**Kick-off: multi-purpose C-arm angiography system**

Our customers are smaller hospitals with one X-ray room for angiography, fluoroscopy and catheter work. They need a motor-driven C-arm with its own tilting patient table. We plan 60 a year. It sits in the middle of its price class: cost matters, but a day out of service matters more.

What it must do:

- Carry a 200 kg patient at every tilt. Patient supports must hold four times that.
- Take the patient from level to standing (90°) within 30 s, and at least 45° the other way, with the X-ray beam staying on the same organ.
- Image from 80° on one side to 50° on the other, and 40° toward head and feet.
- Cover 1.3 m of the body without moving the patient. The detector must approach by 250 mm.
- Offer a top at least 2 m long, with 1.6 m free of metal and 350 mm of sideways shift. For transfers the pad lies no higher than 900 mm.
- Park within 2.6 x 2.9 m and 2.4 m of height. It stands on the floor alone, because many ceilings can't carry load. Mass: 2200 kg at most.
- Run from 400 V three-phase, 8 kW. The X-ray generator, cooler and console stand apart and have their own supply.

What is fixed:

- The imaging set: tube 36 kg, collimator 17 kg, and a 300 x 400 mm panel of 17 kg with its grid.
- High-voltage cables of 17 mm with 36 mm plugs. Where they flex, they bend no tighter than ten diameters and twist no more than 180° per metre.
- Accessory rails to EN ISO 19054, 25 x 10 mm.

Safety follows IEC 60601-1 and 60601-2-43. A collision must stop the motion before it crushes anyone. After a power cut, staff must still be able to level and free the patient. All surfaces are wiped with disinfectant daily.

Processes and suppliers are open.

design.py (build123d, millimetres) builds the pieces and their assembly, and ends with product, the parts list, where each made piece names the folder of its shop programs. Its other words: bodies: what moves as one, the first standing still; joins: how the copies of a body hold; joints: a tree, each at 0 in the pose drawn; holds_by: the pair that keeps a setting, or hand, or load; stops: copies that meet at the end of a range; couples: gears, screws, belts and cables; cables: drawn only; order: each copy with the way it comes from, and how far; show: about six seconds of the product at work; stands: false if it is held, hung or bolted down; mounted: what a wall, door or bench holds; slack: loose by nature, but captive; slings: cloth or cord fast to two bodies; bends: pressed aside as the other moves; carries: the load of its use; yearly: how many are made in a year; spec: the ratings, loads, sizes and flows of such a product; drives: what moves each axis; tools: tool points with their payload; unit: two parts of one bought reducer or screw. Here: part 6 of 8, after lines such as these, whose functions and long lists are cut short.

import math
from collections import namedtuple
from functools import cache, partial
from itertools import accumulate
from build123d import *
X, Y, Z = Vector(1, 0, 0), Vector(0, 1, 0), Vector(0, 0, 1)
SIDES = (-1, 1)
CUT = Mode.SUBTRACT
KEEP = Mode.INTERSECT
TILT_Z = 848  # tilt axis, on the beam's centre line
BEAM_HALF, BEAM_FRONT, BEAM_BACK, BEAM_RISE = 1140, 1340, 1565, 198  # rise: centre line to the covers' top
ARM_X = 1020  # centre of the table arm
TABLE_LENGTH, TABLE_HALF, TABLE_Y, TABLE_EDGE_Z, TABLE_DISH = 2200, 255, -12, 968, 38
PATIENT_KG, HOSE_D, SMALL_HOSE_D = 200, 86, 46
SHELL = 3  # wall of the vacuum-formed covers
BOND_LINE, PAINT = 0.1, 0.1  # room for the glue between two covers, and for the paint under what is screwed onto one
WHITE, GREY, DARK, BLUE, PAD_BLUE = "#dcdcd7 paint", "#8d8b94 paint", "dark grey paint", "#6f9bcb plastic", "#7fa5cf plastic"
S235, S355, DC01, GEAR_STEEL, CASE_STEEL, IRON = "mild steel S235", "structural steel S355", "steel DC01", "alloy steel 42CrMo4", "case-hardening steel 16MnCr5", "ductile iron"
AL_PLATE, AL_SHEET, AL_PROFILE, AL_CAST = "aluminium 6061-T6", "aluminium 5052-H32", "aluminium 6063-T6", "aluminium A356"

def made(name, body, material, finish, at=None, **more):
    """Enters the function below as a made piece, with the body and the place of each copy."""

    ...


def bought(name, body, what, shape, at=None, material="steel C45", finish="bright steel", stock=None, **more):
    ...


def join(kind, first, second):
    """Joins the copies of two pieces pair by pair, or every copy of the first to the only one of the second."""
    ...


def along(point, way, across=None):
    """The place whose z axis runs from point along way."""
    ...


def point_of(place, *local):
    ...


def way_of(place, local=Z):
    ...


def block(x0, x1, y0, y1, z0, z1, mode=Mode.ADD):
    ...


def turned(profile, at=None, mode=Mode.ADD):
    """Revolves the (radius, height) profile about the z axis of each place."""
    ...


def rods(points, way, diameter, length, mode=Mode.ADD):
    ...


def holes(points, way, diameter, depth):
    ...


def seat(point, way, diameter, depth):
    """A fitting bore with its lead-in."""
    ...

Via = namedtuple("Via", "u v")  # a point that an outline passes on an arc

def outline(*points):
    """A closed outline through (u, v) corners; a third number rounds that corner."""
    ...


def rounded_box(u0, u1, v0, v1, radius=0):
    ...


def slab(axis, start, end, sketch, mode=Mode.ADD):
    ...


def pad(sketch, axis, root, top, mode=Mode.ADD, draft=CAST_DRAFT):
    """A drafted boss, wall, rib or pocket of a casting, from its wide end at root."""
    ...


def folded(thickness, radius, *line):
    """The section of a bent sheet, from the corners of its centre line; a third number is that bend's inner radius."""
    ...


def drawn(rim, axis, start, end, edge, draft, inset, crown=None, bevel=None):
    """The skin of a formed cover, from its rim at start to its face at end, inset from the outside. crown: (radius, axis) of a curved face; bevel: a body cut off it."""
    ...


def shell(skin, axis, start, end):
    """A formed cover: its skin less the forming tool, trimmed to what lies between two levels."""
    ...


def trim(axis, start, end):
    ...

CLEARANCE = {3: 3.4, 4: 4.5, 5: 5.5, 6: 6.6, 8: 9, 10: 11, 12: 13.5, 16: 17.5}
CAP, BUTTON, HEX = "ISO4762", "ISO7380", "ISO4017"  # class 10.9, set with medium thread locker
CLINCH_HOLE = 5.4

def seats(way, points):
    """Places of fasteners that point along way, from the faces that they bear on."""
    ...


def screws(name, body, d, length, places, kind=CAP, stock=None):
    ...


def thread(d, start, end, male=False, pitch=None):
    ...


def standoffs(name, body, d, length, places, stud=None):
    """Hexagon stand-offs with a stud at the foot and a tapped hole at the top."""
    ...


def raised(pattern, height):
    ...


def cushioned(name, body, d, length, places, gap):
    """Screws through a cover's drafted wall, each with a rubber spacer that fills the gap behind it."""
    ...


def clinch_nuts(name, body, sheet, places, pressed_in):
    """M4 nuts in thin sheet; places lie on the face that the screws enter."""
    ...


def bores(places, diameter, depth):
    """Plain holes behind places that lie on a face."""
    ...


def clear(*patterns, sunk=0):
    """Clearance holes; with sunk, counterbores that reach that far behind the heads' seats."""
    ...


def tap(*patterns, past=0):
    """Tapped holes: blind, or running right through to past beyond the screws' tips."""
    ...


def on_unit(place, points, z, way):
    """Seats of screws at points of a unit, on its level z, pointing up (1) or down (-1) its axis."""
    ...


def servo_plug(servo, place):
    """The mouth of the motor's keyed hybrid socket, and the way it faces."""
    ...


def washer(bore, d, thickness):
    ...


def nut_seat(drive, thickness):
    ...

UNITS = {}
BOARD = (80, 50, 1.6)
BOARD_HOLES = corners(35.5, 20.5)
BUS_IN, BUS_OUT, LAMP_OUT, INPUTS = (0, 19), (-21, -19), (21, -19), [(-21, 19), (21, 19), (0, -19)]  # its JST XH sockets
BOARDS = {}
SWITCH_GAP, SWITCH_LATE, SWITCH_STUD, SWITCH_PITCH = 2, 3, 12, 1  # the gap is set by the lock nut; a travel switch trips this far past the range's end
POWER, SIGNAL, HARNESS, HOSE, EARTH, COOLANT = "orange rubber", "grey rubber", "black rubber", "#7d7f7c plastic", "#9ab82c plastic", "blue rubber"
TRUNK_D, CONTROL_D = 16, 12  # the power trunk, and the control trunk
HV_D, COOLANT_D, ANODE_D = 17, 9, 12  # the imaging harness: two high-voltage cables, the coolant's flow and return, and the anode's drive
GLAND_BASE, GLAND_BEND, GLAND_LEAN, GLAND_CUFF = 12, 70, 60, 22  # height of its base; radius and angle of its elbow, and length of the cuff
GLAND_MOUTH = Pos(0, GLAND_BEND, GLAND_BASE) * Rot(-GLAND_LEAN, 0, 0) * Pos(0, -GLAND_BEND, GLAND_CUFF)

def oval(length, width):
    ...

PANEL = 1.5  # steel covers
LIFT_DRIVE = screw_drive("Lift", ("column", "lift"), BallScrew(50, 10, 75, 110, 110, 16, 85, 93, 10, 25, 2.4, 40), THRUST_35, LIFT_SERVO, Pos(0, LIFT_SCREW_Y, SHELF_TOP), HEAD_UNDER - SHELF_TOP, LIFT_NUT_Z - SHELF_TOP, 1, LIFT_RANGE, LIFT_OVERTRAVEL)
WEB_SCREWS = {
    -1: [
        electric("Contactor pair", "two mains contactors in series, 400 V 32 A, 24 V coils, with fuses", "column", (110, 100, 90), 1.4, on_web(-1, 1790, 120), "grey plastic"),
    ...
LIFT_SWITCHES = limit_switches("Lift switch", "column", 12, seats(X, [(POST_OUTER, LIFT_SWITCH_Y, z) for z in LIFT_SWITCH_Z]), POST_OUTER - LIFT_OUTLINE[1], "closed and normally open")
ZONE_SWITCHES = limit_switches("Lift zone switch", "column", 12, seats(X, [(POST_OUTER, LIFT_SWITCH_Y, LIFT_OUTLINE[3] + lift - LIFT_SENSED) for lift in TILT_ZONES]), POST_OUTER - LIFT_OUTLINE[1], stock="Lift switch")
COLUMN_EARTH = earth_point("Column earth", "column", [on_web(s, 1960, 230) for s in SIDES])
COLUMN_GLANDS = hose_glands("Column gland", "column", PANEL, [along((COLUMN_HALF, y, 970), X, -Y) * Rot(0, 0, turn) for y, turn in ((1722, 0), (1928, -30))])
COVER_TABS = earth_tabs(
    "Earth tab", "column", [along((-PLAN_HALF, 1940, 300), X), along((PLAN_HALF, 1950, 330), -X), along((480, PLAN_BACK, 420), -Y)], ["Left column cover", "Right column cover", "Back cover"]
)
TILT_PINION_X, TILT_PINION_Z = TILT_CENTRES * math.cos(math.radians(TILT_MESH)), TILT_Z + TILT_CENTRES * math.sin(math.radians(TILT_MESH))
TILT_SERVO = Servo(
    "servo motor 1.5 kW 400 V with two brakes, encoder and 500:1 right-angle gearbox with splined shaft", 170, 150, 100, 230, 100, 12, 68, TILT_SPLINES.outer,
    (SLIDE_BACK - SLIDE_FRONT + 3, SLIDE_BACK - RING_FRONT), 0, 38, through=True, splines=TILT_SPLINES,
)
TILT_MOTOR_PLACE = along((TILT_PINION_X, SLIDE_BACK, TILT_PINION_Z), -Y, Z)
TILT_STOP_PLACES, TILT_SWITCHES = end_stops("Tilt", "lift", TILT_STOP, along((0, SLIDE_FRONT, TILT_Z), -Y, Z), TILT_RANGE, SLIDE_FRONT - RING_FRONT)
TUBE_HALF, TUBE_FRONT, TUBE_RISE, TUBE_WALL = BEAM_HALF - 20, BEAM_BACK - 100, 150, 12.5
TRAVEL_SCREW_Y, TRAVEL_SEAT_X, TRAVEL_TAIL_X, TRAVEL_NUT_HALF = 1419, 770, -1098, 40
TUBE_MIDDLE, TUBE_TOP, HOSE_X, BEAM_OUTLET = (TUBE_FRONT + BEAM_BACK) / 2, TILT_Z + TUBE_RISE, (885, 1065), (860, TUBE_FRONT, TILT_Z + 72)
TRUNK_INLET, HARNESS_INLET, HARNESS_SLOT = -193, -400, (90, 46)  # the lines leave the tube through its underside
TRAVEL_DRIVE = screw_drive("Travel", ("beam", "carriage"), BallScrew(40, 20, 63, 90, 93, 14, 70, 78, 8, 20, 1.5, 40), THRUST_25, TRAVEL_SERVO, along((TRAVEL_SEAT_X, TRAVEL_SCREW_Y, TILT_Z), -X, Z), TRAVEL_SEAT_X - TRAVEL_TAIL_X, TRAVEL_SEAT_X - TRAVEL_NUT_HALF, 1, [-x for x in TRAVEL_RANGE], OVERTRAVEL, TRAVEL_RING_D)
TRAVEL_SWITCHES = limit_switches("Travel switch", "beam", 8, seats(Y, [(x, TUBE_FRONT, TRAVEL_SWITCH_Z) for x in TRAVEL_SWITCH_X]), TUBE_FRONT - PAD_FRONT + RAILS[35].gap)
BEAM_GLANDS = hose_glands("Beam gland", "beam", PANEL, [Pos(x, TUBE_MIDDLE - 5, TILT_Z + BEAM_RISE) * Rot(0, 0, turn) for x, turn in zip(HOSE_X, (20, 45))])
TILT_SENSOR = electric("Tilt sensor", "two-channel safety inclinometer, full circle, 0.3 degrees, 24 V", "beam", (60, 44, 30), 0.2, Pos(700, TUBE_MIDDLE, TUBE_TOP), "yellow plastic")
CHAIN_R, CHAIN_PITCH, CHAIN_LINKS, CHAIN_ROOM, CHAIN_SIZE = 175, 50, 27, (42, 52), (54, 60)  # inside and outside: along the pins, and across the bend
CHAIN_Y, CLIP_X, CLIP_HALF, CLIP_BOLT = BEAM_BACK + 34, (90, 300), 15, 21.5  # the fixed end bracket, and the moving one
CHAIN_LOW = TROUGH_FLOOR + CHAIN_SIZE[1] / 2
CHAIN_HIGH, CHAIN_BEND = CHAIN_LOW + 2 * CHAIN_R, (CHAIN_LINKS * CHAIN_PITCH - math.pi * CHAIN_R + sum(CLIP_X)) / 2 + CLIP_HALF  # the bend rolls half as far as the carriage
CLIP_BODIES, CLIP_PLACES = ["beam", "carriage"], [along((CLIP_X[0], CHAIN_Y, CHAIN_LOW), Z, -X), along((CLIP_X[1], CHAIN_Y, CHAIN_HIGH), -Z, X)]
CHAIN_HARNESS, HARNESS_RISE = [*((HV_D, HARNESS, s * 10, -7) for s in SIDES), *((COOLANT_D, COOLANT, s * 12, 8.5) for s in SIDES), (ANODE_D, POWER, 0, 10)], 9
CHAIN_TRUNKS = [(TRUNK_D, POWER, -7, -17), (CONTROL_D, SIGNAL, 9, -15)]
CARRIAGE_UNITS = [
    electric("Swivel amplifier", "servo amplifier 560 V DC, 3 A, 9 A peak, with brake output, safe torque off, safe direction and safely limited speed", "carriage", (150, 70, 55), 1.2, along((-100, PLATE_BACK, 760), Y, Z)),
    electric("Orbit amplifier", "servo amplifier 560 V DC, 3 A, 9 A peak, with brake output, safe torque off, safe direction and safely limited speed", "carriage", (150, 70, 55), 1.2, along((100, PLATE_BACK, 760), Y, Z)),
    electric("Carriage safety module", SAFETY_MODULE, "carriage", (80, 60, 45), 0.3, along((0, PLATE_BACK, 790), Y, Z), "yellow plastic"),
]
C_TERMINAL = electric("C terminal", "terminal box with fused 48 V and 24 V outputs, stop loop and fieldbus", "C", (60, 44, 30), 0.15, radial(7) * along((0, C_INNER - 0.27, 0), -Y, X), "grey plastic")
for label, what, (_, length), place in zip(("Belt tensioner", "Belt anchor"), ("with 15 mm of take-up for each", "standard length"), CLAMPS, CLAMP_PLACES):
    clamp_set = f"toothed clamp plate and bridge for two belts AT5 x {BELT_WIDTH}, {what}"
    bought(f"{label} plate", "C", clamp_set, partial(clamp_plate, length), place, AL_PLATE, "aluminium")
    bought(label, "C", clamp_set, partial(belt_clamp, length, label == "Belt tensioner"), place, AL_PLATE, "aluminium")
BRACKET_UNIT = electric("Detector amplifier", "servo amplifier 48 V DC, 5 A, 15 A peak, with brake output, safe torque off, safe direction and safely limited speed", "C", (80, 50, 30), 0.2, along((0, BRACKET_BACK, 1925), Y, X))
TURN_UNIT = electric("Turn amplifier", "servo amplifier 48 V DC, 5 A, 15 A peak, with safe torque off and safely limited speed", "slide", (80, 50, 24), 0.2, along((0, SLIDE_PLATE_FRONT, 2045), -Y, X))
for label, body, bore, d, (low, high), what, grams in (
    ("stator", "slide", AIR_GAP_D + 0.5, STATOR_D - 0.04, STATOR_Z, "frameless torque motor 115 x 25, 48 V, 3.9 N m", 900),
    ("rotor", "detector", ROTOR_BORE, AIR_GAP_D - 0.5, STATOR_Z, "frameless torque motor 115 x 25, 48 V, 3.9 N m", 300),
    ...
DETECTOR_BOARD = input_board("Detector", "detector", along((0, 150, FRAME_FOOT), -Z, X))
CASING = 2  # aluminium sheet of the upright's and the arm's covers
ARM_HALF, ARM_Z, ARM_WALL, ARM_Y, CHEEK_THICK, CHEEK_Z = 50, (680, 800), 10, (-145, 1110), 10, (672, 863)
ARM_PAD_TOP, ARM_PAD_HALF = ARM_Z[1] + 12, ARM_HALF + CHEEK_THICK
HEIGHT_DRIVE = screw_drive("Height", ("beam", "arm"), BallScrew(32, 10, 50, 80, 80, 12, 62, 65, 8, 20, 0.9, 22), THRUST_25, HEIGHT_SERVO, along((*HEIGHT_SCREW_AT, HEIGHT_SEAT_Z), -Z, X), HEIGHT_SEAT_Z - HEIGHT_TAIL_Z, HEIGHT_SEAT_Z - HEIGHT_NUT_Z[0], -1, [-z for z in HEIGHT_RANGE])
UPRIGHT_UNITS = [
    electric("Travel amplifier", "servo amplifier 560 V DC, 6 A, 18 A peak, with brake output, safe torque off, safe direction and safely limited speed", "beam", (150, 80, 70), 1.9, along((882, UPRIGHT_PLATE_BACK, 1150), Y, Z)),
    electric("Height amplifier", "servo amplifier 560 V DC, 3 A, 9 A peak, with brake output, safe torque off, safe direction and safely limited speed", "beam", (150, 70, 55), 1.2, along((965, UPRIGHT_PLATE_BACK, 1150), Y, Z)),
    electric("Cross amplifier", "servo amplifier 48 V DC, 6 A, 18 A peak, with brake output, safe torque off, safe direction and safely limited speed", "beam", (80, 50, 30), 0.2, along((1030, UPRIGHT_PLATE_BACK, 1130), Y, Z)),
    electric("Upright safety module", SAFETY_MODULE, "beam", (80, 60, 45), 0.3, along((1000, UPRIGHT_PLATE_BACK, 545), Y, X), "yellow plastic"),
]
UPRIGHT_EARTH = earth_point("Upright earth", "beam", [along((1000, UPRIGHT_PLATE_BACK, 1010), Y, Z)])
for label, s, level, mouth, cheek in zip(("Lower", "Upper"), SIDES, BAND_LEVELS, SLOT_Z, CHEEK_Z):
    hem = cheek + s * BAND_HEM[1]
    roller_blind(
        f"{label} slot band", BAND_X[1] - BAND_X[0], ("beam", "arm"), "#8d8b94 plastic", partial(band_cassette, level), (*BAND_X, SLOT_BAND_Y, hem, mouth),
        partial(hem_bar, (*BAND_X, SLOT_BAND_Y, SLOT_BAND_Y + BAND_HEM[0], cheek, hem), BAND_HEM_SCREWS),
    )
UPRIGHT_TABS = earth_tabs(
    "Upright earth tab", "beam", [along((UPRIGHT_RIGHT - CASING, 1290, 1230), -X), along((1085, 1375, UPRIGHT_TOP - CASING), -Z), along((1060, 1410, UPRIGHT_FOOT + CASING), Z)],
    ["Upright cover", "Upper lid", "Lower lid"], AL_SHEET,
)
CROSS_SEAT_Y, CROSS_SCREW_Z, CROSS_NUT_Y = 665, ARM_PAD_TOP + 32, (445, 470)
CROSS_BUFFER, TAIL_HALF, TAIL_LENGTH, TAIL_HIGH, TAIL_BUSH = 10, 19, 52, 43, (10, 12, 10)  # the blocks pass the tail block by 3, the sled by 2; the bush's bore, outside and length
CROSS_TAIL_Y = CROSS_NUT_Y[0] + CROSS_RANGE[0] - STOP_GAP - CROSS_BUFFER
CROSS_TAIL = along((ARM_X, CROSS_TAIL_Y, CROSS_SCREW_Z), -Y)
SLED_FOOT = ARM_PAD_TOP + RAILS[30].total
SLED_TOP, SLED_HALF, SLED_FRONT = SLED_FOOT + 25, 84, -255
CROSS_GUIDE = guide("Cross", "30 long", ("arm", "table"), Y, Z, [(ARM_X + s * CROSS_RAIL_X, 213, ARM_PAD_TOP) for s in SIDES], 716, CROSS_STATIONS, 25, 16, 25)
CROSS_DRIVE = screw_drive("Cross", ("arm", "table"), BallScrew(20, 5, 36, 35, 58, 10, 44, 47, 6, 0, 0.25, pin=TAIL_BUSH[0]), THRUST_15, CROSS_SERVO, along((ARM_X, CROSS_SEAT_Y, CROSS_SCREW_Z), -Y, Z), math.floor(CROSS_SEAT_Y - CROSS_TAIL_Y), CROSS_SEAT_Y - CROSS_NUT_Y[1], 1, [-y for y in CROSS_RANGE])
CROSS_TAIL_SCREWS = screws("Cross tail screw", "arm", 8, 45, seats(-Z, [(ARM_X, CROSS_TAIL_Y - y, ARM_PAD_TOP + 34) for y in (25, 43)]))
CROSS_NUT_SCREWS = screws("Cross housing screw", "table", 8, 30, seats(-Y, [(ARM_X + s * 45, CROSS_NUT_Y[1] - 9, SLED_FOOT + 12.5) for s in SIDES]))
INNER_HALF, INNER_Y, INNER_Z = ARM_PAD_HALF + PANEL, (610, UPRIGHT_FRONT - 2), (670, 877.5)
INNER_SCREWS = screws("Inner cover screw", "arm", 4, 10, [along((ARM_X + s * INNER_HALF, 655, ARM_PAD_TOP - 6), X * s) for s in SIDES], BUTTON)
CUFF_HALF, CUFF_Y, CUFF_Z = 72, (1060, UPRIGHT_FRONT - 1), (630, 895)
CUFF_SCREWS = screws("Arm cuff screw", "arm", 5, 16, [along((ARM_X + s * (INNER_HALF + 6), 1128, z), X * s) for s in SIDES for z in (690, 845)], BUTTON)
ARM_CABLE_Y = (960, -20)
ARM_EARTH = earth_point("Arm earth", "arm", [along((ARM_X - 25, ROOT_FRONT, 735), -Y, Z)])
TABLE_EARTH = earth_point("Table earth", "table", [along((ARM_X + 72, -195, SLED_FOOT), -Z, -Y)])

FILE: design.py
@made("Cross tail block", "arm", AL_PLATE, "aluminium")
def make_cross_tail_block():
    with BuildPart() as holder:
        block(ARM_X - TAIL_HALF, ARM_X + TAIL_HALF, CROSS_TAIL_Y - TAIL_LENGTH, CROSS_TAIL_Y, ARM_PAD_TOP, ARM_PAD_TOP + TAIL_HIGH)
        seat(CROSS_TAIL.position, -Y, TAIL_BUSH[1], TAIL_BUSH[2] + 4)
        clear(CROSS_TAIL_SCREWS, sunk=10)
    return holder.part


def cross_buffer():
    """The nut and its housing meet it: 5 MPa at the drive's peak."""
    notch = CROSS_DRIVE.spec.d / 2 + 2
    with BuildPart() as buffer:
        block(ARM_X - TAIL_HALF, ARM_X + TAIL_HALF, CROSS_TAIL_Y, CROSS_TAIL_Y + CROSS_BUFFER, ARM_PAD_TOP + 2, ARM_PAD_TOP + TAIL_HIGH)
        slab(Y, CROSS_TAIL_Y, CROSS_TAIL_Y + CROSS_BUFFER, Pos(ARM_X, CROSS_SCREW_Z + notch) * Rot(0, 0, 90) * oval(4 * notch, 2 * notch), CUT)
    return buffer.part


bought("Cross tail bush", "arm", "plain bush {} x {} x {}, steel-backed PTFE".format(*TAIL_BUSH), partial(washer, TAIL_BUSH[0], TAIL_BUSH[1] + 0.04, TAIL_BUSH[2]), CROSS_TAIL, "phosphor bronze", "brass")
bought("Cross buffer", "arm", f"polyurethane buffer pad {2 * TAIL_HALF} x {TAIL_HIGH - 2} x {CROSS_BUFFER}, notched, self-adhesive", cross_buffer, None, "TPU", "black rubber")
join("press", "Cross tail bush", "Cross tail block")
join("glue", "Cross buffer", "Cross tail block")


def cross_nut_outline():
    side = [(25, ARM_PAD_TOP + 4, 4), (25, SLED_FOOT, 5), (58, SLED_FOOT, 3), (58, SLED_TOP, 3)]
    return outline(*[(ARM_X + x, z, r) for x, z, r in side], *[(ARM_X - x, z, r) for x, z, r in side[::-1]])


@made("Cross nut housing", "table", AL_PLATE, "aluminium")
def make_cross_nut_housing():
    with BuildPart() as holder:
        slab(Y, *CROSS_NUT_Y, cross_nut_outline())
        nut_seat(CROSS_DRIVE, CROSS_NUT_Y[1] - CROSS_NUT_Y[0])
        clear(CROSS_NUT_SCREWS, sunk=10)
    return holder.part


def channel(half, thickness, radius, back, edge):
    """A U section about the arm's middle, by its outside."""
    x, z = half - thickness / 2, back + math.copysign(thickness / 2, edge - back)
    return folded(thickness, radius, (ARM_X - x, edge), (ARM_X - x, z), (ARM_X + x, z), (ARM_X + x, edge))


@made("Inner arm cover", "arm", DC01, WHITE)
def make_inner_arm_cover():
    with BuildPart() as cover:
        slab(Y, *INNER_Y, channel(INNER_HALF, PANEL, 12, *INNER_Z[::-1]))
        clear(INNER_SCREWS, CUFF_SCREWS)
    return cover.part


@made("Arm cuff", "arm", "PA12", WHITE)
def make_arm_cuff():
    with BuildPart() as cuff:
        slab(Y, *CUFF_Y, outline((ARM_X - CUFF_HALF, CUFF_Z[0]), (ARM_X + CUFF_HALF, CUFF_Z[0]), (ARM_X + CUFF_HALF, CUFF_Z[1], 8), (ARM_X - CUFF_HALF, CUFF_Z[1], 8)))
        slab(Y, CUFF_Y[0], CUFF_Y[0] + 4, rounded_box(ARM_X - INNER_HALF - 2, ARM_X + INNER_HALF + 2, 600, INNER_Z[1] + 3, 15), CUT)
        slab(Y, CUFF_Y[0] + 4, CUFF_Y[1], rounded_box(ARM_X - CUFF_HALF + SHELL, ARM_X + CUFF_HALF - SHELL, 600, CUFF_Z[1] - SHELL, 5), CUT)
        for place in CUFF_SCREWS.places:  # bosses
            turned([(0, -6), (9, -6), (9, 3), (0, 3)], place)
        clear(CUFF_SCREWS, sunk=8)
    return cuff.part


SLEEVE_HALF, SLEEVE_Y, SLEEVE_STEP, SLEEVE_Z = SLED_HALF + CASING, (-285, 905), (615, 690), (622, SLED_TOP + 5)
SLEEVE_SCREWS = screws("Sleeve screw", "table", 5, 12, [along((ARM_X + s * SLEEVE_HALF, y, SLED_FOOT + 10), X * s) for s in SIDES for y in (-220, 120, 430)], BUTTON)
TRAY_SCREWS = screws("Tray screw", "table", 4, 8, [along((ARM_X + s * SLEEVE_HALF, y, SLEEVE_Z[0] + 22), X * s) for s in SIDES for y in (-200, 50, 300, 550)], BUTTON)
SERVICE_PLACE, SERVICE_D, SERVICE_HOLE, SERVICE_SHEET = along((ARM_X + SLEEVE_HALF, 250, 726), X, Z), 104, 56, 1.5  # a cap over the way to the guide's greasers
SERVICE_POINTS = [(s * 39, 0) for s in SIDES]
SERVICE_SCREWS = screws("Service cap screw", "table", 4, 8, on_unit(SERVICE_PLACE, SERVICE_POINTS, SERVICE_SHEET, -1), BUTTON)
SERVICE_NUTS = clinch_nuts("Service cap nut", "table", CASING, raised(SERVICE_SCREWS, -SERVICE_SHEET), ["Sleeve"] * 2)
FRONT_HALF, FRONT_Y, FRONT_DRAFT, CHIN_Z = 95, (-335, -262), 2, SLEEVE_Z[0] - 28
FRONT_SEATS = [along((ARM_X + s * SLEEVE_HALF, -274, z), X * s) for s in SIDES for z in (690, 820)]
FRONT_SCREWS = cushioned("Arm front", "table", 4, 14, [place * Pos(0, 0, 5.7 + SHELL) for place in FRONT_SEATS], 5.7)
FRONT_NUTS = clinch_nuts("Sleeve nut", "table", CASING, FRONT_SEATS, ["Sleeve side"] * 2 + ["Sleeve"] * 2)
CHIN_STUDS = standoffs("Chin stand-off", "table", 4, SLEEVE_Z[0] - CHIN_Z - SHELL, seats(Z, [(ARM_X + s * 40, -235, SLEEVE_Z[0]) for s in SIDES]), 6)
TRAY_NUTS = clinch_nuts("Tray nut", "table", CASING, raised(TRAY_SCREWS, -CASING) + CHIN_STUDS.places, ["Arm tray"] * 10)
CHIN_SCREWS = screws("Chin screw", "table", 4, 10, raised(CHIN_STUDS, SLEEVE_Z[0] - CHIN_Z), BUTTON)
BED_X, BED_END, BED_Y, BED_TOP, LEDGE_Z, SHELF_Z = (716, 1118), 8, (-290, 250), SLED_TOP + 20, TABLE_EDGE_Z - 32, TABLE_EDGE_Z - 13
BAR_Y = (-330, 288)
BED_SCREWS = screws("Bed screw", "table", 12, 30, seats(-Z, [(ARM_X + s * 68, y, BED_TOP - 13) for s in SIDES for y in (-170, -60, 50, 155)]))  # the last pair stands over the front blocks


@made("Sled", "table", S355, DARK)
def make_sled():
    with BuildPart() as sled:
        block(ARM_X - SLED_HALF, ARM_X + SLED_HALF, SLED_FRONT, CROSS_NUT_Y[0], SLED_FOOT, SLED_TOP)
        clear(CROSS_GUIDE.block_screws, sunk=12)
        tap(BED_SCREWS, past=5)
        tap(TABLE_EARTH)
        tap(CROSS_NUT_SCREWS, SLEEVE_SCREWS)
    return sled.part


def sleeve_outline():
    (front, back), (low, high), (step, raised_edge) = SLEEVE_Y, SLEEVE_Z, SLEEVE_STEP
    return outline((front, low), (step, low), (step, raised_edge, 3), (back, raised_edge), (back, high + 1), (BAR_Y[1] + 1, high + 1), (BAR_Y[1] + 1, SLED_TOP - 2.5), (front, SLED_TOP - 2.5))


@made("Sleeve", "table", AL_SHEET, WHITE)
def make_sleeve():
    x, z = ARM_X + SLEEVE_HALF - CASING / 2, SLEEVE_Z[1] - CASING / 2
    with BuildPart() as sleeve:
        slab(Y, *SLEEVE_Y, folded(CASING, 2, (x, SLEEVE_Z[0]), (x, z), (ARM_X - SLEEVE_HALF, z)))
        slab(X, ARM_X - SLEEVE_HALF, ARM_X + SLEEVE_HALF, sleeve_outline(), KEEP)
        clear(SLEEVE_SCREWS, TRAY_SCREWS)
        bores(FRONT_NUTS + SERVICE_NUTS, CLINCH_HOLE, CASING)
        bores([SERVICE_PLACE], SERVICE_HOLE, CASING)
    return sleeve.part


@made("Service cap", "table", AL_SHEET, WHITE, SERVICE_PLACE)
def make_service_cap():
    with BuildPart() as cap:
        rods([(0, 0, 0)], Z, SERVICE_D, SERVICE_SHEET)
        holes([(u, v, 0) for u, v in SERVICE_POINTS], Z, CLEARANCE[4], SERVICE_SHEET)
    return cap.part


@made("Sleeve side", "table", AL_SHEET, WHITE)
def make_sleeve_side():
    with BuildPart() as side:  # the brake can't close so deep a U
        slab(X, ARM_X - SLEEVE_HALF, ARM_X - SLED_HALF, sleeve_outline())
        trim(Z, SLEEVE_Z[0], SLEEVE_Z[1] - CASING)
        clear(SLEEVE_SCREWS, TRAY_SCREWS)
        bores(FRONT_NUTS, CLINCH_HOLE, CASING)
    return side.part


join("weld", "Sleeve side", "Sleeve")  # TIG corner seam, ground smooth


@made("Arm tray", "table", DC01, WHITE)
def make_arm_tray():
    with BuildPart() as tray:
        slab(Y, SLEEVE_Y[0], SLEEVE_STEP[0], channel(SLED_HALF, CASING, 2, SLEEVE_Z[0], SLEEVE_Z[0] + 32))
        bores(TRAY_NUTS, CLINCH_HOLE, CASING)
    return tray.part


def arm_edge(start, end, z):
    with BuildPart() as edge:
        x = ARM_X + SLEEVE_HALF
        slab(Y, start, end, outline((x, z), (x + 5, z, 3), (x + 5, z + 11, 3), (x, z + 11)))
    return edge.part


for label, *sizes in (("Front", -225, SLEEVE_STEP[0], SLEEVE_Z[0]), ("Rear", SLEEVE_STEP[0] + 5, SLEEVE_Y[1], SLEEVE_STEP[1])):
    bought(f"{label} arm edge", "table", f"safety contact edge 11 x 5, 24 V, self-adhesive, {sizes[1] - sizes[0]} long", partial(arm_edge, *sizes), None, "rubber EPDM", "black rubber")
    join("glue", f"{label} arm edge", "Sleeve")

PANEL_Y = FRONT_Y[0] - PAINT
STOP_PLACE, GUARD_RING_D, GUARD_RING_HIGH = along((ARM_X, PANEL_Y, 790), -Y, X), 62, 15
STOP_HEAD, STOP_HIGH = 30, 25  # the head stands 12 proud of the ring for a palm, and 7 when latched, for the fingers that twist it free
SOCKET_PLACES, BACK_OFF_PLACE = [along((ARM_X + s * 36, PANEL_Y, 721), -Y, X) for s in SIDES], along((ARM_X, PANEL_Y, 721), -Y, X)


def panel_part(head, height, d, depth):
    with BuildPart() as part:
        turned([(0, -depth), (d / 2, -depth), (d / 2, 0), (head / 2, 0), (head / 2, height), (0, height)])
        fillet(part.edges().sort_by(Axis.Z)[-1], min(height / 2, head / 4))
    return part.part


def panel_mount(name, what, finish, places, head, height, d, depth, wall=SHELL):
    """A part that stands in a round hole, with its ring nut behind the wall."""
    nut = [place * Pos(0, 0, -PAINT - wall - 5) for place in places]
    bought(name, "table", what, partial(panel_part, head, height, d, depth), places, "PC", finish, threads=[thread(d, (0, 0, 0), (0, 0, -14), True, 1)])
    bought(f"{name} nut", "table", f"ring nut M{d} x 1", partial(washer, d, d + 6, 5), nut, "PA6", "black plastic", threads=[thread(d, (0, 0, 0), (0, 0, 5), pitch=1)])


panel_mount("Stop button", "emergency stop button 22 mm, twist release, two normally closed contacts 24 V 3 A", "#a3101c plastic", [STOP_PLACE * Pos(0, 0, 2)], STOP_HEAD, STOP_HIGH, 22, 47, SHELL + 2)
panel_mount("Control socket", "keyed socket M16, eight poles, for a hand control or foot switch: 24 V, fieldbus and both channels of its stop button, with bridging cap", "#3b3b3d plastic", SOCKET_PLACES, 27, 10, 16, 28)
panel_mount("Back-off button", "hold-to-run push button M12 with amber LED 24 V 20 mA, two normally open contacts", "#e2a400 plastic", [BACK_OFF_PLACE], 15, 4, 12, 24)


@made("Guard ring", "table", "acetal (POM)", "white plastic", STOP_PLACE)
def make_guard_ring():
    r = GUARD_RING_D / 2
    with BuildPart() as ring:
        turned([(11.15, 0), (r, 0), (r - 1, GUARD_RING_HIGH - 1), (r - 2, GUARD_RING_HIGH), (r - 6, GUARD_RING_HIGH), (r - 7, GUARD_RING_HIGH - 1), (r - 7, 2), (11.15, 2)])
    return ring.part


FRONT_CHEEK = (32, 16, 600)  # two bowed cheeks frame the buttons: width, how far they stand proud, radius of the bow


def arm_front_skin(inset):
    width, proud, arc = FRONT_CHEEK
    with BuildPart() as skin:
        add(drawn(rounded_box(ARM_X - FRONT_HALF, ARM_X + FRONT_HALF, SLEEVE_Z[0] - 45, SLED_TOP + 45, 36), Y, FRONT_Y[1], FRONT_Y[0], 26, FRONT_DRAFT, inset))
        for s in SIDES:
            cheek = rounded_box(ARM_X + s * (FRONT_HALF - width), ARM_X + s * FRONT_HALF, SLEEVE_Z[0] + 2, SLED_TOP - 3, 14)
            add(drawn(cheek, Y, FRONT_Y[1], FRONT_Y[0] - proud, 8, FRONT_DRAFT, inset, (arc, X)))
    return skin.part


@made("Arm front", "table", "ABS", WHITE)
def make_arm_front():
    with BuildPart() as front:
        shell(arm_front_skin, Y, FRONT_Y[0] - FRONT_CHEEK[1] - 1, FRONT_Y[1])
        trim(Z, SLEEVE_Z[0], SLED_TOP - 1)
        for places, d in (([STOP_PLACE], 22.5), (SOCKET_PLACES, 16.5), ([BACK_OFF_PLACE], 12.5)):
            holes([place.position for place in places], Y, d, PAINT + SHELL)
        clear(FRONT_SCREWS)
    return front.part


def chin_skin(inset):
    return drawn(rounded_box(ARM_X - FRONT_HALF + 3, ARM_X + FRONT_HALF - 3, FRONT_Y[0] + 1, -135, 34), Z, SLEEVE_Z[0] - 0.5, CHIN_Z, 12, 25, inset)


@made("Arm chin", "table", "ABS", WHITE)
def make_arm_chin():
    with BuildPart() as chin:
        shell(chin_skin, Z, CHIN_Z - 1, SLEEVE_Z[0] - 0.5)
        clear(CHIN_SCREWS)
    return chin.part


# ================================================================ bed and tabletop
TOP_EDGE, TOP_KEEL, PAD_THICK, PAD_SPLIT, LEDGE_Y = 12, 18, 40, 857, 215  # thickness at the edge and in the middle
BED_BAR_STATIONS = (750, 865, 980, 1075)
BED_BAR_SCREWS = screws("Bed bar screw", "table", 10, 30, seats(Z, [(x, y, SLED_TOP + 11) for x in (785, 900, 1035) for y in (-262, 232)]))
TOP_BOLTS = screws("Tabletop screw", "table", 10, 30, seats(-Z, [(x, TABLE_Y + s * LEDGE_Y, LEDGE_Z + 8) for x in BED_BAR_STATIONS for s in SIDES]))
BED_END_POINTS = [(-304, 926), (-222, 916), (200, 916)]
BED_END_SCREWS = screws("Bed end screw", "table", 6, 20, [along((x + way * BED_END, y, z), X * way) for x, way in zip(BED_X, SIDES) for y, z in BED_END_POINTS], BUTTON)
SIDE_RAIL_X, SIDE_RAIL_LENGTH, SIDE_RAIL_HIGH, SIDE_RAIL_THICK = 920, 380, 25, 10  # EN ISO 19054 accessory rail, its wide face upright and outward
UPSTAND_Y, SIDE_RAIL_GAP, SIDE_RAIL_Z = (TABLE_HALF + 6, TABLE_HALF + 34), 22, SHELF_Z + 16  # a clamp's hooks have 22 behind the rail and 13 or more under it
SIDE_RAIL_POINTS, SIDE_RAIL_GRIP = [(u, 0) for u in (-165, -55, 55, 165)], 3.5
SIDE_RAIL_PLACES = [along((SIDE_RAIL_X, TABLE_Y + s * (UPSTAND_Y[1] + SIDE_RAIL_GAP), SIDE_RAIL_Z), Y * s, X) for s in SIDES]
SIDE_RAIL_SCREWS = screws("Side rail screw", "table", 6, 40, [p for place in SIDE_RAIL_PLACES for p in on_unit(place, SIDE_RAIL_POINTS, SIDE_RAIL_GRIP, -1)])
bought("Side rail spacer", "table", f"spacer 6.6 x 14 x {SIDE_RAIL_GAP}", partial(washer, CLEARANCE[6], 14, SIDE_RAIL_GAP), raised(SIDE_RAIL_SCREWS, -SIDE_RAIL_GRIP - SIDE_RAIL_GAP), "stainless steel 304")


@made("Bed plate", "table", AL_PLATE, WHITE)
def make_bed_plate():
    with BuildPart() as plate:
        block(*BED_X, *BED_Y, SLED_TOP, BED_TOP)
        clear(BED_SCREWS, BED_BAR_SCREWS, sunk=15)
    return plate.part


def bed_bar_outline(side):
    """Corners of the front (-1) or rear (1) extrusion: its ledge carries the top, its upstand the side rail."""
    outer, lap, ledge = BAR_Y[side > 0], BED_Y[side > 0] + side * 0.5, lambda y: TABLE_Y + side * y
    nose, heel = (28, 18) if side < 0 else (10, 6)
    (inside, outside), top = map(ledge, UPSTAND_Y), SIDE_RAIL_Z + 9
    return [
        (lap, SLED_TOP, 0), (lap, BED_TOP, 0), (ledge(LEDGE_Y - 22), BED_TOP, 0), (ledge(LEDGE_Y - 22), LEDGE_Z, 2), (ledge(LEDGE_Y + 24), LEDGE_Z, 3), (inside, SHELF_Z, 3),
        (inside, top, 2), (outside, top, 2), (outside, SHELF_Z, 0), (outer, SHELF_Z, nose), (outer, SLED_TOP, heel),
    ]


def bed_bar(side):
    slab(X, *BED_X, outline(*bed_bar_outline(side)))
    tap(BED_BAR_SCREWS, TOP_BOLTS, BED_END_SCREWS, SIDE_RAIL_SCREWS)


@made("Front bed bar", "table", AL_PROFILE, WHITE)
def make_front_bed_bar():
    with BuildPart() as bar:
        bed_bar(-1)
    return bar.part


@made("Rear bed bar", "table", AL_PROFILE, WHITE)
def make_rear_bed_bar():
    with BuildPart() as bar:
        bed_bar(1)
    return bar.part


def dish(edge, middle, half=TABLE_HALF):
    """An arc across the table, from the front to the back."""
    return [(TABLE_Y - half, edge), Via(TABLE_Y, middle), (TABLE_Y + half, edge)]


@made("Bed end", "table", AL_PLATE, WHITE, [Pos(x + s * BED_END / 2, 0, 0) for x, s in zip(BED_X, SIDES)])
def make_bed_end():
    front, back = bed_bar_outline(-1)[-2:], bed_bar_outline(1)[-2:]
    with BuildPart() as end:
        slab(X, -BED_END / 2, BED_END / 2, outline(*front[::-1], *dish(SHELF_Z, TABLE_EDGE_Z - TABLE_DISH - TOP_KEEL - 2), *back))
        holes([(-BED_END / 2, y, z) for y, z in BED_END_POINTS], X, CLEARANCE[6], BED_END)
    return end.part


@made("Side rail", "table", "stainless steel 304", "brushed steel", SIDE_RAIL_PLACES)
def make_side_rail():
    with BuildPart() as rail:
        block(-SIDE_RAIL_LENGTH / 2, SIDE_RAIL_LENGTH / 2, -SIDE_RAIL_HIGH / 2, SIDE_RAIL_HIGH / 2, 0, SIDE_RAIL_THICK)
        clear(SIDE_RAIL_SCREWS._replace(places=on_unit(Location(), SIDE_RAIL_POINTS, SIDE_RAIL_GRIP, -1)), sunk=8)
    return rail.part


def tabletop():
    low = TABLE_EDGE_Z - TABLE_DISH
    with BuildPart() as top:
        slab(X, -TABLE_LENGTH / 2, TABLE_LENGTH / 2, outline(*dish(TABLE_EDGE_Z, low), *dish(TABLE_EDGE_Z - TOP_EDGE, low - TOP_KEEL)[::-1]))
        for s in SIDES:  # bonded-in feet
            block(BED_X[0] + 5, TABLE_LENGTH / 2 - 5, TABLE_Y + s * (LEDGE_Y - 20), TABLE_Y + s * (LEDGE_Y + 20), LEDGE_Z, LEDGE_Z + 15)
        clear(TOP_BOLTS, sunk=25)
    return top.part


bought("Tabletop", "table", f"carbon-fibre sandwich tabletop {TABLE_LENGTH} x {2 * TABLE_HALF}, for {PATIENT_KG} kg", tabletop, None, "carbon fibre", "black plastic", grams=14000)
DISH_R = (TABLE_HALF**2 + TABLE_DISH**2) / (2 * TABLE_DISH)


def dish_room(lift):
    """What lies above the tabletop's dish, raised by lift."""
    return Solid.make_cylinder(DISH_R, 3000, Plane((-1500, TABLE_Y, TABLE_EDGE_Z - TABLE_DISH + DISH_R + lift), x_dir=Z, z_dir=X))


def cushion(start, end):
    """A pad before its underside is dished."""
    with BuildPart() as foam:
        pad(rounded_box(start, end, TABLE_Y - TABLE_HALF - 2, TABLE_Y + TABLE_HALF + 2, 18), Z, TABLE_EDGE_Z - TABLE_DISH - 2, TABLE_EDGE_Z + PAD_THICK + 5, draft=3)
        add(dish_room(PAD_THICK), mode=CUT)
        fillet(foam.faces().filter_by(GeomType.CYLINDER).sort_by(SortBy.AREA)[-1].edges(), 12)
    return foam.part


LONG_PAD, SHORT_PAD = (-TABLE_LENGTH / 2, PAD_SPLIT - 1), (PAD_SPLIT + 1, TABLE_LENGTH / 2)


@made("Long pad", "table", "foam", PAD_BLUE)
def make_long_pad():
    with BuildPart() as foam:
        add(cushion(*LONG_PAD))
        add(dish_room(0), mode=KEEP)
    return foam.part


@made("Short pad", "table", "foam", PAD_BLUE)
def make_short_pad():
    with BuildPart() as foam:
        add(cushion(*SHORT_PAD))
        add(dish_room(0), mode=KEEP)
    return foam.part


join("glue", "Long pad", "Tabletop")  # the pads lift off: they lie on self-adhesive hook-and-loop strips
join("glue", "Short pad", "Tabletop")


# ================================================================ input boards
@made("Input board", [body for body, _ in BOARDS.values()], "FR4", "green", [place for _, place in BOARDS.values()])
def make_input_board():
    length, width, thickness = BOARD
    with BuildPart() as board:
        slab(Z, 0, thickness, rounded_box(-length / 2, length / 2, -width / 2, width / 2))
        holes([(x, y, 0) for x, y in BOARD_HOLES], Z, 3.2, thickness)
    return board.part


# ================================================================ cables; only the four hoses show
BEND = 3.2  # bend radius of a line that lies still, in diameters
CABLES = []


def listed(vector, digits=6):
    return [round(v, digits) + 0 for v in Vector(vector)]


def rounded_way(radius, way, step=180):
    """Stations (body, point, heading) along a line of corners, which are rounded; in a bend they stand step degrees apart at most. A body's name holds for the corners after it; a fourth number is that corner's own radius."""
    stations, radii = [], []
    for item in way:
        if isinstance(item, str):
            body = item
        else:
            x, y, z, *own = item
            stations.append((body, Vector(x, y, z)))
            radii.append(own[0] if own else radius)
    runs = [(b - a).normalized() for (_, a), (_, b) in zip(stations, stations[1:])]
    through = [(*stations[0], runs[0])]
    for (body, corner), bend, before, after in zip(stations[1:], radii[1:], runs, runs[1:]):
        angle = before.get_angle(after)
        reach, count = bend * math.tan(math.radians(angle) / 2), math.ceil(angle / step)
        through.append((body, corner - before * reach, before))
        for k in range(1, count):
            normal = before.cross(after).normalized()
            heading = before.rotate(Axis((0, 0, 0), normal), angle * k / count)
            through.append((body, corner - before * reach + normal.cross(before - heading) * bend, heading))
        through.append((body, corner + after * reach, after))
    through.append((*stations[-1], runs[-1]))
    return [through[0], *(b for a, b in zip(through, through[1:]) if (b[1] - a[1]).length > 2)]


def route(d, finish, *way):
    hose(d, *rounded_way(BEND * d, way), finish=finish)


# The imaging harness where it lies still, 34 x 28 in two rows: diameter, finish and place of each line
HARNESS_BEND = 70
HARNESS_LANES = [*((HV_D, HARNESS, s * HV_D / 2, -6) for s in SIDES), *((COOLANT_D, COOLANT, s * 11, 7) for s in SIDES), (ANODE_D, POWER, 0, 7)]
PANEL_HOSE_D = 6  # the flat panel's coolant lines


def beside(stations, offset):
    """The stations of a line that starts at that offset from these, and keeps beside them."""
    line, heading = [], stations[0][2]
    for body, point, following in stations:
        if heading.get_angle(following) > 0.01:
            offset = offset.rotate(Axis((0, 0, 0), heading.cross(following)), heading.get_angle(following))
        heading = following
        line.append((body, point + offset, heading))
    return line


def harness(aside, *way, lanes=HARNESS_LANES):
    """Its five lines, side by side along one way; at the start the high-voltage pair lies along aside."""
    stations = rounded_way(HARNESS_BEND, way)
    for d, finish, u, v in lanes:
        hose(d, *beside(stations, aside * u + stations[0][2].cross(aside) * v), finish=finish)


def hose(d, *stations, finish=HOSE):
    CABLES.append({"d": d, "finish": finish, "through": [[body, listed(point, 1), listed(Vector(heading).normalized(), 3)] for body, point, heading in stations]})


def lead(point, heading, length):
    """A terminal, and the first corner in front of it."""
    return [Vector(point), Vector(point) + Vector(heading) * length]

def terminal(name, end, aside, length):
    _, (long, _, high), place = UNITS[name]
    return lead(point_of(place, end * (long / 2 + 3), aside, high / 2), way_of(place, X) * end, length)


def header(name, socket, length):
    place = BOARDS[name][1]
    return lead(point_of(place, *socket, BOARD[2] + 7), way_of(place), length)


def plug(servo, place, length):
    return lead(*servo_plug(servo, place), length)


def drive_plug(drive, length):
    return plug(drive.servo, drive.place * Pos(0, 0, -drive.thrust.seat), length)


def gland(place, depth, aside=(0, 0, 0)):
    """The mouth of a hose's gland, the corner in its elbow, and a corner that far behind the sheet."""
    spots = [(place * GLAND_MOUTH).position, point_of(place, 0, 0, GLAND_BASE + GLAND_BEND * math.tan(math.radians(GLAND_LEAN / 2))), point_of(place, 0, 0, -depth)]
    return [spot + aside for spot in spots]


def lug(screw, length):
    return lead(point_of(screw, 20, 0, 0.5), way_of(screw, X), length)


def back(points):
    return points[::-1]


def link(d, finish, body, first, second):
    route(d, finish, body, *first, *back(second))


# In the column
route(13, POWER, "column", *terminal("Connector panel", 1, 55, 50), (400, 1782, 250), (-400, 1782, 250), *back(terminal("Contactor pair", 1, -20, 72)))
link(13, POWER, "column", terminal("Contactor pair", 1, 38, 80), terminal("Bus supply", -1, 20, 80))
route(8, POWER, "column", *terminal("Contactor pair", -1, 30, 27), (-490, 1962, 35), (-490, 1962, 780), *back(terminal("Control supply", -1, 40, 30)))
link(6, SIGNAL, "column", terminal("Safety relay", -1, 0, 25), terminal("Contactor pair", 1, -38, 25))
route(8, SIGNAL, "column", *terminal("Safety relay", 1, 0, 60), (-490, 1725, 1060), *back(terminal("Motion controller", -1, -45, 30)))
link(8, SIGNAL, "column", terminal("Control supply", 1, 20, 30), terminal("Motion controller", -1, 20, 30))
route(14, POWER, "column", *terminal("Bus supply", -1, -70, 165), (-400, 1778, 282), (400, 1778, 282), *back(terminal("Lift amplifier", -1, 52, 135)))
route(10, SIGNAL, "column", *terminal("Control supply", 1, 45, 25), (-480, 1925, 1135), (-480, 1925, 1375), *back(terminal("Fuse terminal", -1, 50, 30)))
route(8, SIGNAL, "column", *terminal("Safety relay", 1, -12, 40), (-490, 1708, 480), (-490, 1708, 1340), *back(terminal("Fuse terminal", -1, -50, 35)))
link(6, SIGNAL, "column", terminal("Motion controller", 1, 0, 25), terminal("Fuse terminal", -1, 0, 25))
route(6, SIGNAL, "column", *terminal("Safety relay", -1, 14, 25), (-470, 1775, 228), (-400, 1800, 232), (400, 1800, 232), (470, 1800, 232), *back(terminal("Connector panel", 1, 30, 25)))
route(
    CONTROL_D, SIGNAL, "column", *terminal("Fuse terminal", 1, -30, 60), (-530, 1735, 1633), (-530, 1735, 440), (-530, 1792, 305), (530, 1792, 305), (530, 1745, 440), (530, 1745, 710),
    *back(terminal("Lift amplifier", 1, 25, 67)),
)
link(CONTROL_D, SIGNAL, "column", terminal("Lift amplifier", 1, -40, 60), terminal("Tilt amplifier", -1, -40, 60))
link(14, POWER, "column", terminal("Lift amplifier", 1, 0, 60), terminal("Tilt amplifier", -1, 0, 60))
route(6, SIGNAL, "column", *header("Column", BUS_IN, 55), (512, 1830, 1150), *back(terminal("Tilt amplifier", 1, -18, 28)))
route(9, POWER, "column", *terminal("Lift amplifier", -1, 20, 185), (330, 1812, 222), (150, 1770, 95), *back(drive_plug(LIFT_DRIVE, 80)))
route(
    11, POWER, "column", *terminal("Tilt amplifier", -1, 55, 50), (532, 1765, 740), (532, 1765, 420), (532, 1815, 312), (-80, 1822, 290), (-190, 1858, 280), (-188, 1858, 400), (-185, 1830, 1330),
    "lift", (-60, 1830, 1330), (-60, 1830, 960), (TILT_PINION_X, 1860, 960), *back(plug(TILT_SERVO, TILT_MOTOR_PLACE, 50)),
)
for d, finish, aside, y, z, unit_name, lane in ((6, SIGNAL, 12, 1800, 244, "Motion controller", 58), (5, "yellow rubber", -4, 1808, 254, "Fuse terminal", 28)):  # Ethernet, and the image fibre
    end = back(terminal(unit_name, -1, lane, 30))
    route(d, finish, "column", *terminal("Connector panel", 1, aside, z - 183), (400, y, z), (-400, y, z), (-538, y, z), (-538, y + 100, 440), (-538, y + 100, end[0].Z - 50), *end)
route(  # the rescue battery's charging lead, its 24 V and 48 V, and its enable from the safety relay
    10, SIGNAL, "column", *terminal("Rescue battery", -1, 0, 35), (540, 1860, 1270), (540, 1830, 380), (520, 1802, 274), (-400, 1802, 274), (-538, 1796, 274), (-538, 1866, 440),
    (-538, 1866, 1340), (-490, 1860, 1400), *back(terminal("Fuse terminal", -1, 14, 24)),
)
route(8, POWER, "column", *terminal("Rescue battery", -1, -30, 45), (500, 1905, 1270), (500, 1895, 1160), *back(terminal("Tilt amplifier", 1, -45, 30)))
for place, v, socket in zip(LIFT_SWITCHES.places, SIDES, INPUTS):
    tail = point_of(place, 0, 0, -SWITCH_STUD)
    route(4, SIGNAL, "column", tail, tail + X * 23, (460, 1725, tail.Z), (460, 1725, 1230 + 60 * v), (500, 1790, 1230 + 30 * v), *back(header("Column", socket, 37)))
for k, place in enumerate(ZONE_SWITCHES.places):
    tail, y, z = point_of(place, 0, 0, -SWITCH_STUD), 1738 + 6 * k, 258 + 6 * k
    route(4, SIGNAL, "column", tail, tail + X * 17, (454, y, tail.Z), (454, y, z + 30), (454, 1766, z), (-456 - 5 * k, 1766, z), (-456 - 5 * k, 1754, 232 - 5 * k), *back(terminal("Safety relay", -1, -10 - 5 * k, 35 + 5 * k)))
for k, place in enumerate(TILT_SWITCHES.places):  # beside the tilt motor's cable, through the loop that rolls with the lift
    tail, y = point_of(place, 0, 0, -SWITCH_STUD), 1814 + 6 * k
    route(
        4, SIGNAL, "lift", tail, (tail.X, y, tail.Z), (tail.X, y, 940), (-60, y, 940), (-60, y, 1330), "column", (-185, y, 1330), (-212, y + 28, 400), (-212, y + 28, 262),
        (-458 - 6 * k, y + 28, 262), (-458 - 6 * k, 1765, 400), *back(terminal("Safety relay", 1, 9 + 6 * k, 27)),
    )

LEFT_EARTH, RIGHT_EARTH = COLUMN_EARTH.places
route(5, EARTH, "column", *terminal("Connector panel", 1, -68, 17), (520, 1962, 275), (462, 1962, 285), *back(lug(RIGHT_EARTH, 30)))
for tab, screw in zip(COVER_TABS, (LEFT_EARTH, RIGHT_EARTH, RIGHT_EARTH)):  # with slack to set a cover down
    first = lead(point_of(tab, 0, 0, 12), way_of(tab), 14)
    route(3, EARTH, "column", *first, first[1] + Z * 100 - Y * 10, Vector(screw.position.X * 1.03, 1950, first[1].Z + 100), *back(lug(screw, 25)))

# Two hoses hang side by side from the column to the beam's end: the two trunks, and the harness of the imaging chain. They are 2420 and 2640 long, and their elbows follow them.
# At full lift and a tilt of 90 either way they pass column and beam with bends of three diameters or more
TRUNK_OUT, HARNESS_OUT = COLUMN_GLANDS
route(TRUNK_D, POWER, "column", *terminal("Tilt amplifier", 1, 30, 64), (478, 1678, 1157), *back(gland(TRUNK_OUT, 66, Y * -6)))
route(CONTROL_D, SIGNAL, "column", *terminal("Tilt amplifier", 1, 55, 44), (490, 1688, 1137), *back(gland(TRUNK_OUT, 58, Y * 10)))
harness(Y, "column", *terminal("Connector panel", 1, -40, 60), (480, 1928, 400), *back(gland(HARNESS_OUT, 70)))
HOSE_WAYS = [
    [(665, 1725, 755), (600, 1605, 445), (635, 1710, 195), (710, 1945, 175), (745, 2090, 400), (720, 2000, 695), (745, 1955, 925), (785, 1795, 1140)],
    [(705, 1800, 645), (640, 1725, 425), (605, 1890, 165), (725, 2140, 185), (820, 2200, 420), (810, 2070, 680), (845, 2025, 980), (895, 1805, 1160)],
]
for first, way, last in zip(COLUMN_GLANDS, HOSE_WAYS, BEAM_GLANDS):
    start, end = first * GLAND_MOUTH, last * GLAND_MOUTH
    spots = [start.position, *map(Vector, way), end.position]
    line = Edge.make_spline(spots, [way_of(start), -way_of(end)], parameters=list(accumulate(((b - a).length for a, b in zip(spots, spots[1:])), initial=0)), scale=False)
    hose(HOSE_D, *[("column" if k < 6 else "beam", line @ (k / 12), line % (k / 12)) for k in range(13)])

# Along the beam, out under its back, and through the energy chain to the carriage. The lines in the chain and in the hoses are rated for flexing
CHAIN_START, CHAIN_END = (place.position + X * CLIP_HALF for place in CLIP_PLACES)
HARNESS_LOW, HARNESS_RUN, HARNESS_TURN, HARNESS_FRONT = CHAIN_LOW + HARNESS_RISE, TILT_Z + 33, HARNESS_INLET - 20, TUBE_FRONT + 4
harness(
    -Y, "beam", CHAIN_START + Z * HARNESS_RISE, (45, CHAIN_Y, HARNESS_LOW), (-85, HARNESS_FRONT, HARNESS_LOW), (-240, HARNESS_FRONT, HARNESS_LOW), (-320, TUBE_MIDDLE, HARNESS_LOW),
    (HARNESS_TURN, TUBE_MIDDLE, HARNESS_LOW), (HARNESS_TURN, TUBE_MIDDLE, HARNESS_RUN), *back(gland(BEAM_GLANDS[1], TILT_Z + BEAM_RISE - HARNESS_RUN, Y * 4)), lanes=CHAIN_HARNESS,
)


def to_chain(lane, x, y):
    """Down through the tube's underside at x and y, and into a trunk's lane in the fixed bracket."""
    end = point_of(CLIP_PLACES[0], -CLIP_HALF, *lane[2:])
    return [(x, y, CHAIN_LOW - 1), (-110 + lane[2] / 2, y, CHAIN_LOW - 1), (-20 + lane[2] / 2, end.Y, end.Z), end]


route(
    TRUNK_D, POWER, "beam", terminal("Travel amplifier", -1, -20, 0)[0], (BEAM_OUTLET[0], 1366, 1030), (BEAM_OUTLET[0], 1362, BEAM_OUTLET[2] + 6), (BEAM_OUTLET[0], 1543, BEAM_OUTLET[2] + 6),
    (700, 1544, 926), (500, 1544, 820), (300, 1522, 790), (TRUNK_INLET - 9, 1522, 790), *to_chain(CHAIN_TRUNKS[0], TRUNK_INLET - 9, 1522),
)
route(
    CONTROL_D, SIGNAL, "beam", *terminal("Upright safety module", -1, -20, 80), (866, 1360, 680), (866, 1360, BEAM_OUTLET[2] - 10), (866, 1543, BEAM_OUTLET[2] - 10),
    (720, 1544, 906), (520, 1544, 800), (300, 1506, 770), (TRUNK_INLET - 5, 1506, 770), *to_chain(CHAIN_TRUNKS[1], TRUNK_INLET - 5, 1506),
)
CHAIN_WAY = ["beam", CHAIN_START, *((CHAIN_BEND + CHAIN_R, CHAIN_Y, z) for z in (CHAIN_LOW, CHAIN_HIGH)), "carriage", CHAIN_END]
hose(CHAIN_ROOM[0], *rounded_way(CHAIN_R, CHAIN_WAY, 45))

# In the upright
route(9, POWER, "beam", *terminal("Travel amplifier", 1, 20, 29), (965, 1375, 1254), terminal("Height amplifier", 1, 0, 0)[0])
link(6, SIGNAL, "beam", terminal("Height amplifier", -1, 20, 22), terminal("Cross amplifier", -1, -8, 37))
link(6, SIGNAL, "beam", terminal("Height amplifier", 1, -22, 20), terminal("Travel amplifier", 1, 0, 20))
route(9, POWER, "beam", *terminal("Travel amplifier", -1, 20, 14), (902, 1360, 1010), (1112, 1385, 1010), (1112, TRAVEL_SCREW_Y, 920), *back(drive_plug(TRAVEL_DRIVE, 32)))
route(7, POWER, "beam", *drive_plug(HEIGHT_DRIVE, 24), (1095, 1275, 1200), (1070, 1330, 1212), (1070, 1400, 1212), (1010, 1400, 1253), (985, 1372, 1253), terminal("Height amplifier", 1, 20, 0)[0])
route(TRUNK_D, POWER, "beam", *gland(BEAM_GLANDS[0], 32, X * 8), *back(terminal("Height amplifier", -1, -10, 58)))
route(CONTROL_D, SIGNAL, "beam", *gland(BEAM_GLANDS[0], 32, X * -8), (880, 1360, TUBE_TOP + 16), (880, 1360, 530), terminal("Upright safety module", -1, 15, 0)[0])
route(8, SIGNAL, "beam", *terminal("Upright safety module", 1, -20, 46), (1089, 1356, 660), (1089, 1356, 1045), *back(terminal("Cross amplifier", -1, 12, 31)))
UPRIGHT_LUG = UPRIGHT_EARTH.places[0]
link(4, EARTH, "beam", terminal("Height amplifier", -1, 5, 14), lug(UPRIGHT_LUG, 14))
for tab, between in zip(UPRIGHT_TABS, ([(1066, 1302, 1212), (1066, 1366, 1212), (1060, 1366, 1056)], [(1085, 1420, 1190), (1070, 1400, 1058)], [(1100, 1400, 600), (1114, 1366, 660), (1114, 1366, 1050)])):
    route(3, EARTH, "beam", *lead(point_of(tab, 0, 0, 12), way_of(tab), 12), *between, *back(lug(UPRIGHT_LUG, 24)))
for place, z, aside in zip(TRAVEL_SWITCHES.places, (938, 928), (-8, 2)):
    tail = point_of(place, 0, 0, -SWITCH_STUD)
    route(4, SIGNAL, "beam", tail, tail + Y * 14, (BEAM_OUTLET[0] - 14, tail.Y + 14, z - 13), (BEAM_OUTLET[0] - 14, 1352, z - 13), (z - 103, 1352, 880), (z - 103, 1352, 550 - aside), *back(terminal("Upright safety module", -1, aside, 25)))
route(5, SIGNAL, "beam", *terminal("Tilt sensor", 1, 0, 86), (819, 1364, TUBE_TOP + 15), (819, 1364, 536), *back(terminal("Upright safety module", -1, 6.5, 25)))

# Along the arm: the cross motor's cable, the earth lead, and a cable of thirty cores for stop button, sockets, back-off button and contact edges, each on cores of its own
# All three are rated for flexing at five diameters, and roll in two loops of this radius
LOOP_R, LOOP_Z, LOOP_FRONT, TRAY_RETURN = 40, 645, 1162, 55
ARM_LANE, OVER_CHEEK = ARM_X + 25, CHEEK_Z[1] + 7  # they lie low on the cheek, and pass under the height motor with the table fully up
MOTOR_LANE, SIGNAL_LANE, EARTH_LANE = (1097, 1180), (1110, 1200), (1103.5, 1190)  # x in the upright's loop, and y over the cheek
STOP_TERMINAL = point_of(STOP_PLACE, 0, -8, -45)


def tray_loop(aside):
    """From the arm's tube into the tray, where it rolls with the cross travel."""
    x, radius, right = ARM_X + aside, LOOP_R - aside, ARM_X + TRAY_RETURN - aside
    left = right - 2 * radius
    return [
        (x, ARM_CABLE_Y[1], 715), (x, ARM_CABLE_Y[1], LOOP_Z), (left, 10, LOOP_Z), *((leg, 205 - aside, LOOP_Z, radius) for leg in (left, right)),
        "table", (right, -275, LOOP_Z),
    ]


def to_arm(lane, level):
    """Through the upright's plate, down the loop that rolls with the table's height, and in between the arm's cheeks."""
    (x, y), rear = lane, LOOP_FRONT + 2 * LOOP_R
    return [
        (1080, 1360, level), (1084, 1315, level - 5), (x, rear, level - 5), (x, rear, LOOP_Z, LOOP_R),
        "arm", (x, LOOP_FRONT, LOOP_Z, LOOP_R), (x, LOOP_FRONT, 775), (x, y, 835), (x, y, OVER_CHEEK), (ARM_LANE, y, OVER_CHEEK),
    ]


route(
    7, POWER, "beam", *terminal("Cross amplifier", 1, 8, 32), *to_arm(MOTOR_LANE, 1205), (ARM_LANE, MOTOR_LANE[1], 735), (ARM_LANE, 1140, 735),
    (ARM_X, 1040, 735), (ARM_X, ARM_CABLE_Y[0], 745), (ARM_X, ARM_CABLE_Y[0], CROSS_SCREW_Z), drive_plug(CROSS_DRIVE, 0)[0],
)
route(
    7, SIGNAL, "beam", *terminal("Upright safety module", 1, 5, 59), (1102, 1356, 660), (1102, 1356, 1130), (1090, 1395, 1215), *to_arm(SIGNAL_LANE, 1215), (ARM_LANE, SIGNAL_LANE[1], 715), (ARM_LANE, 1140, 715),
    (ARM_X, 1040, 715), *tray_loop(0), (ARM_X, -285, 760), STOP_TERMINAL,
)
route(4, EARTH, "beam", *lug(UPRIGHT_LUG, 18), (1066, 1362, 1056), (1066, 1375, 1196), *to_arm(EARTH_LANE, 1196), (ARM_LANE, EARTH_LANE[1], 815), *back(lug(ARM_EARTH.places[0], 18)))
route(4, EARTH, "arm", *lug(ARM_EARTH.places[0], 14), (ARM_X - 25, 1150, 770), (ARM_X - 8, 1040, 715), *tray_loop(-8), (ARM_X + 72, -275, 800), *back(lug(TABLE_EARTH.places[0], 25)))
EDGE_LANE, TRAY_LANE = ARM_X + SLEEVE_HALF + 2.5, ARM_X + SLED_HALF - 6
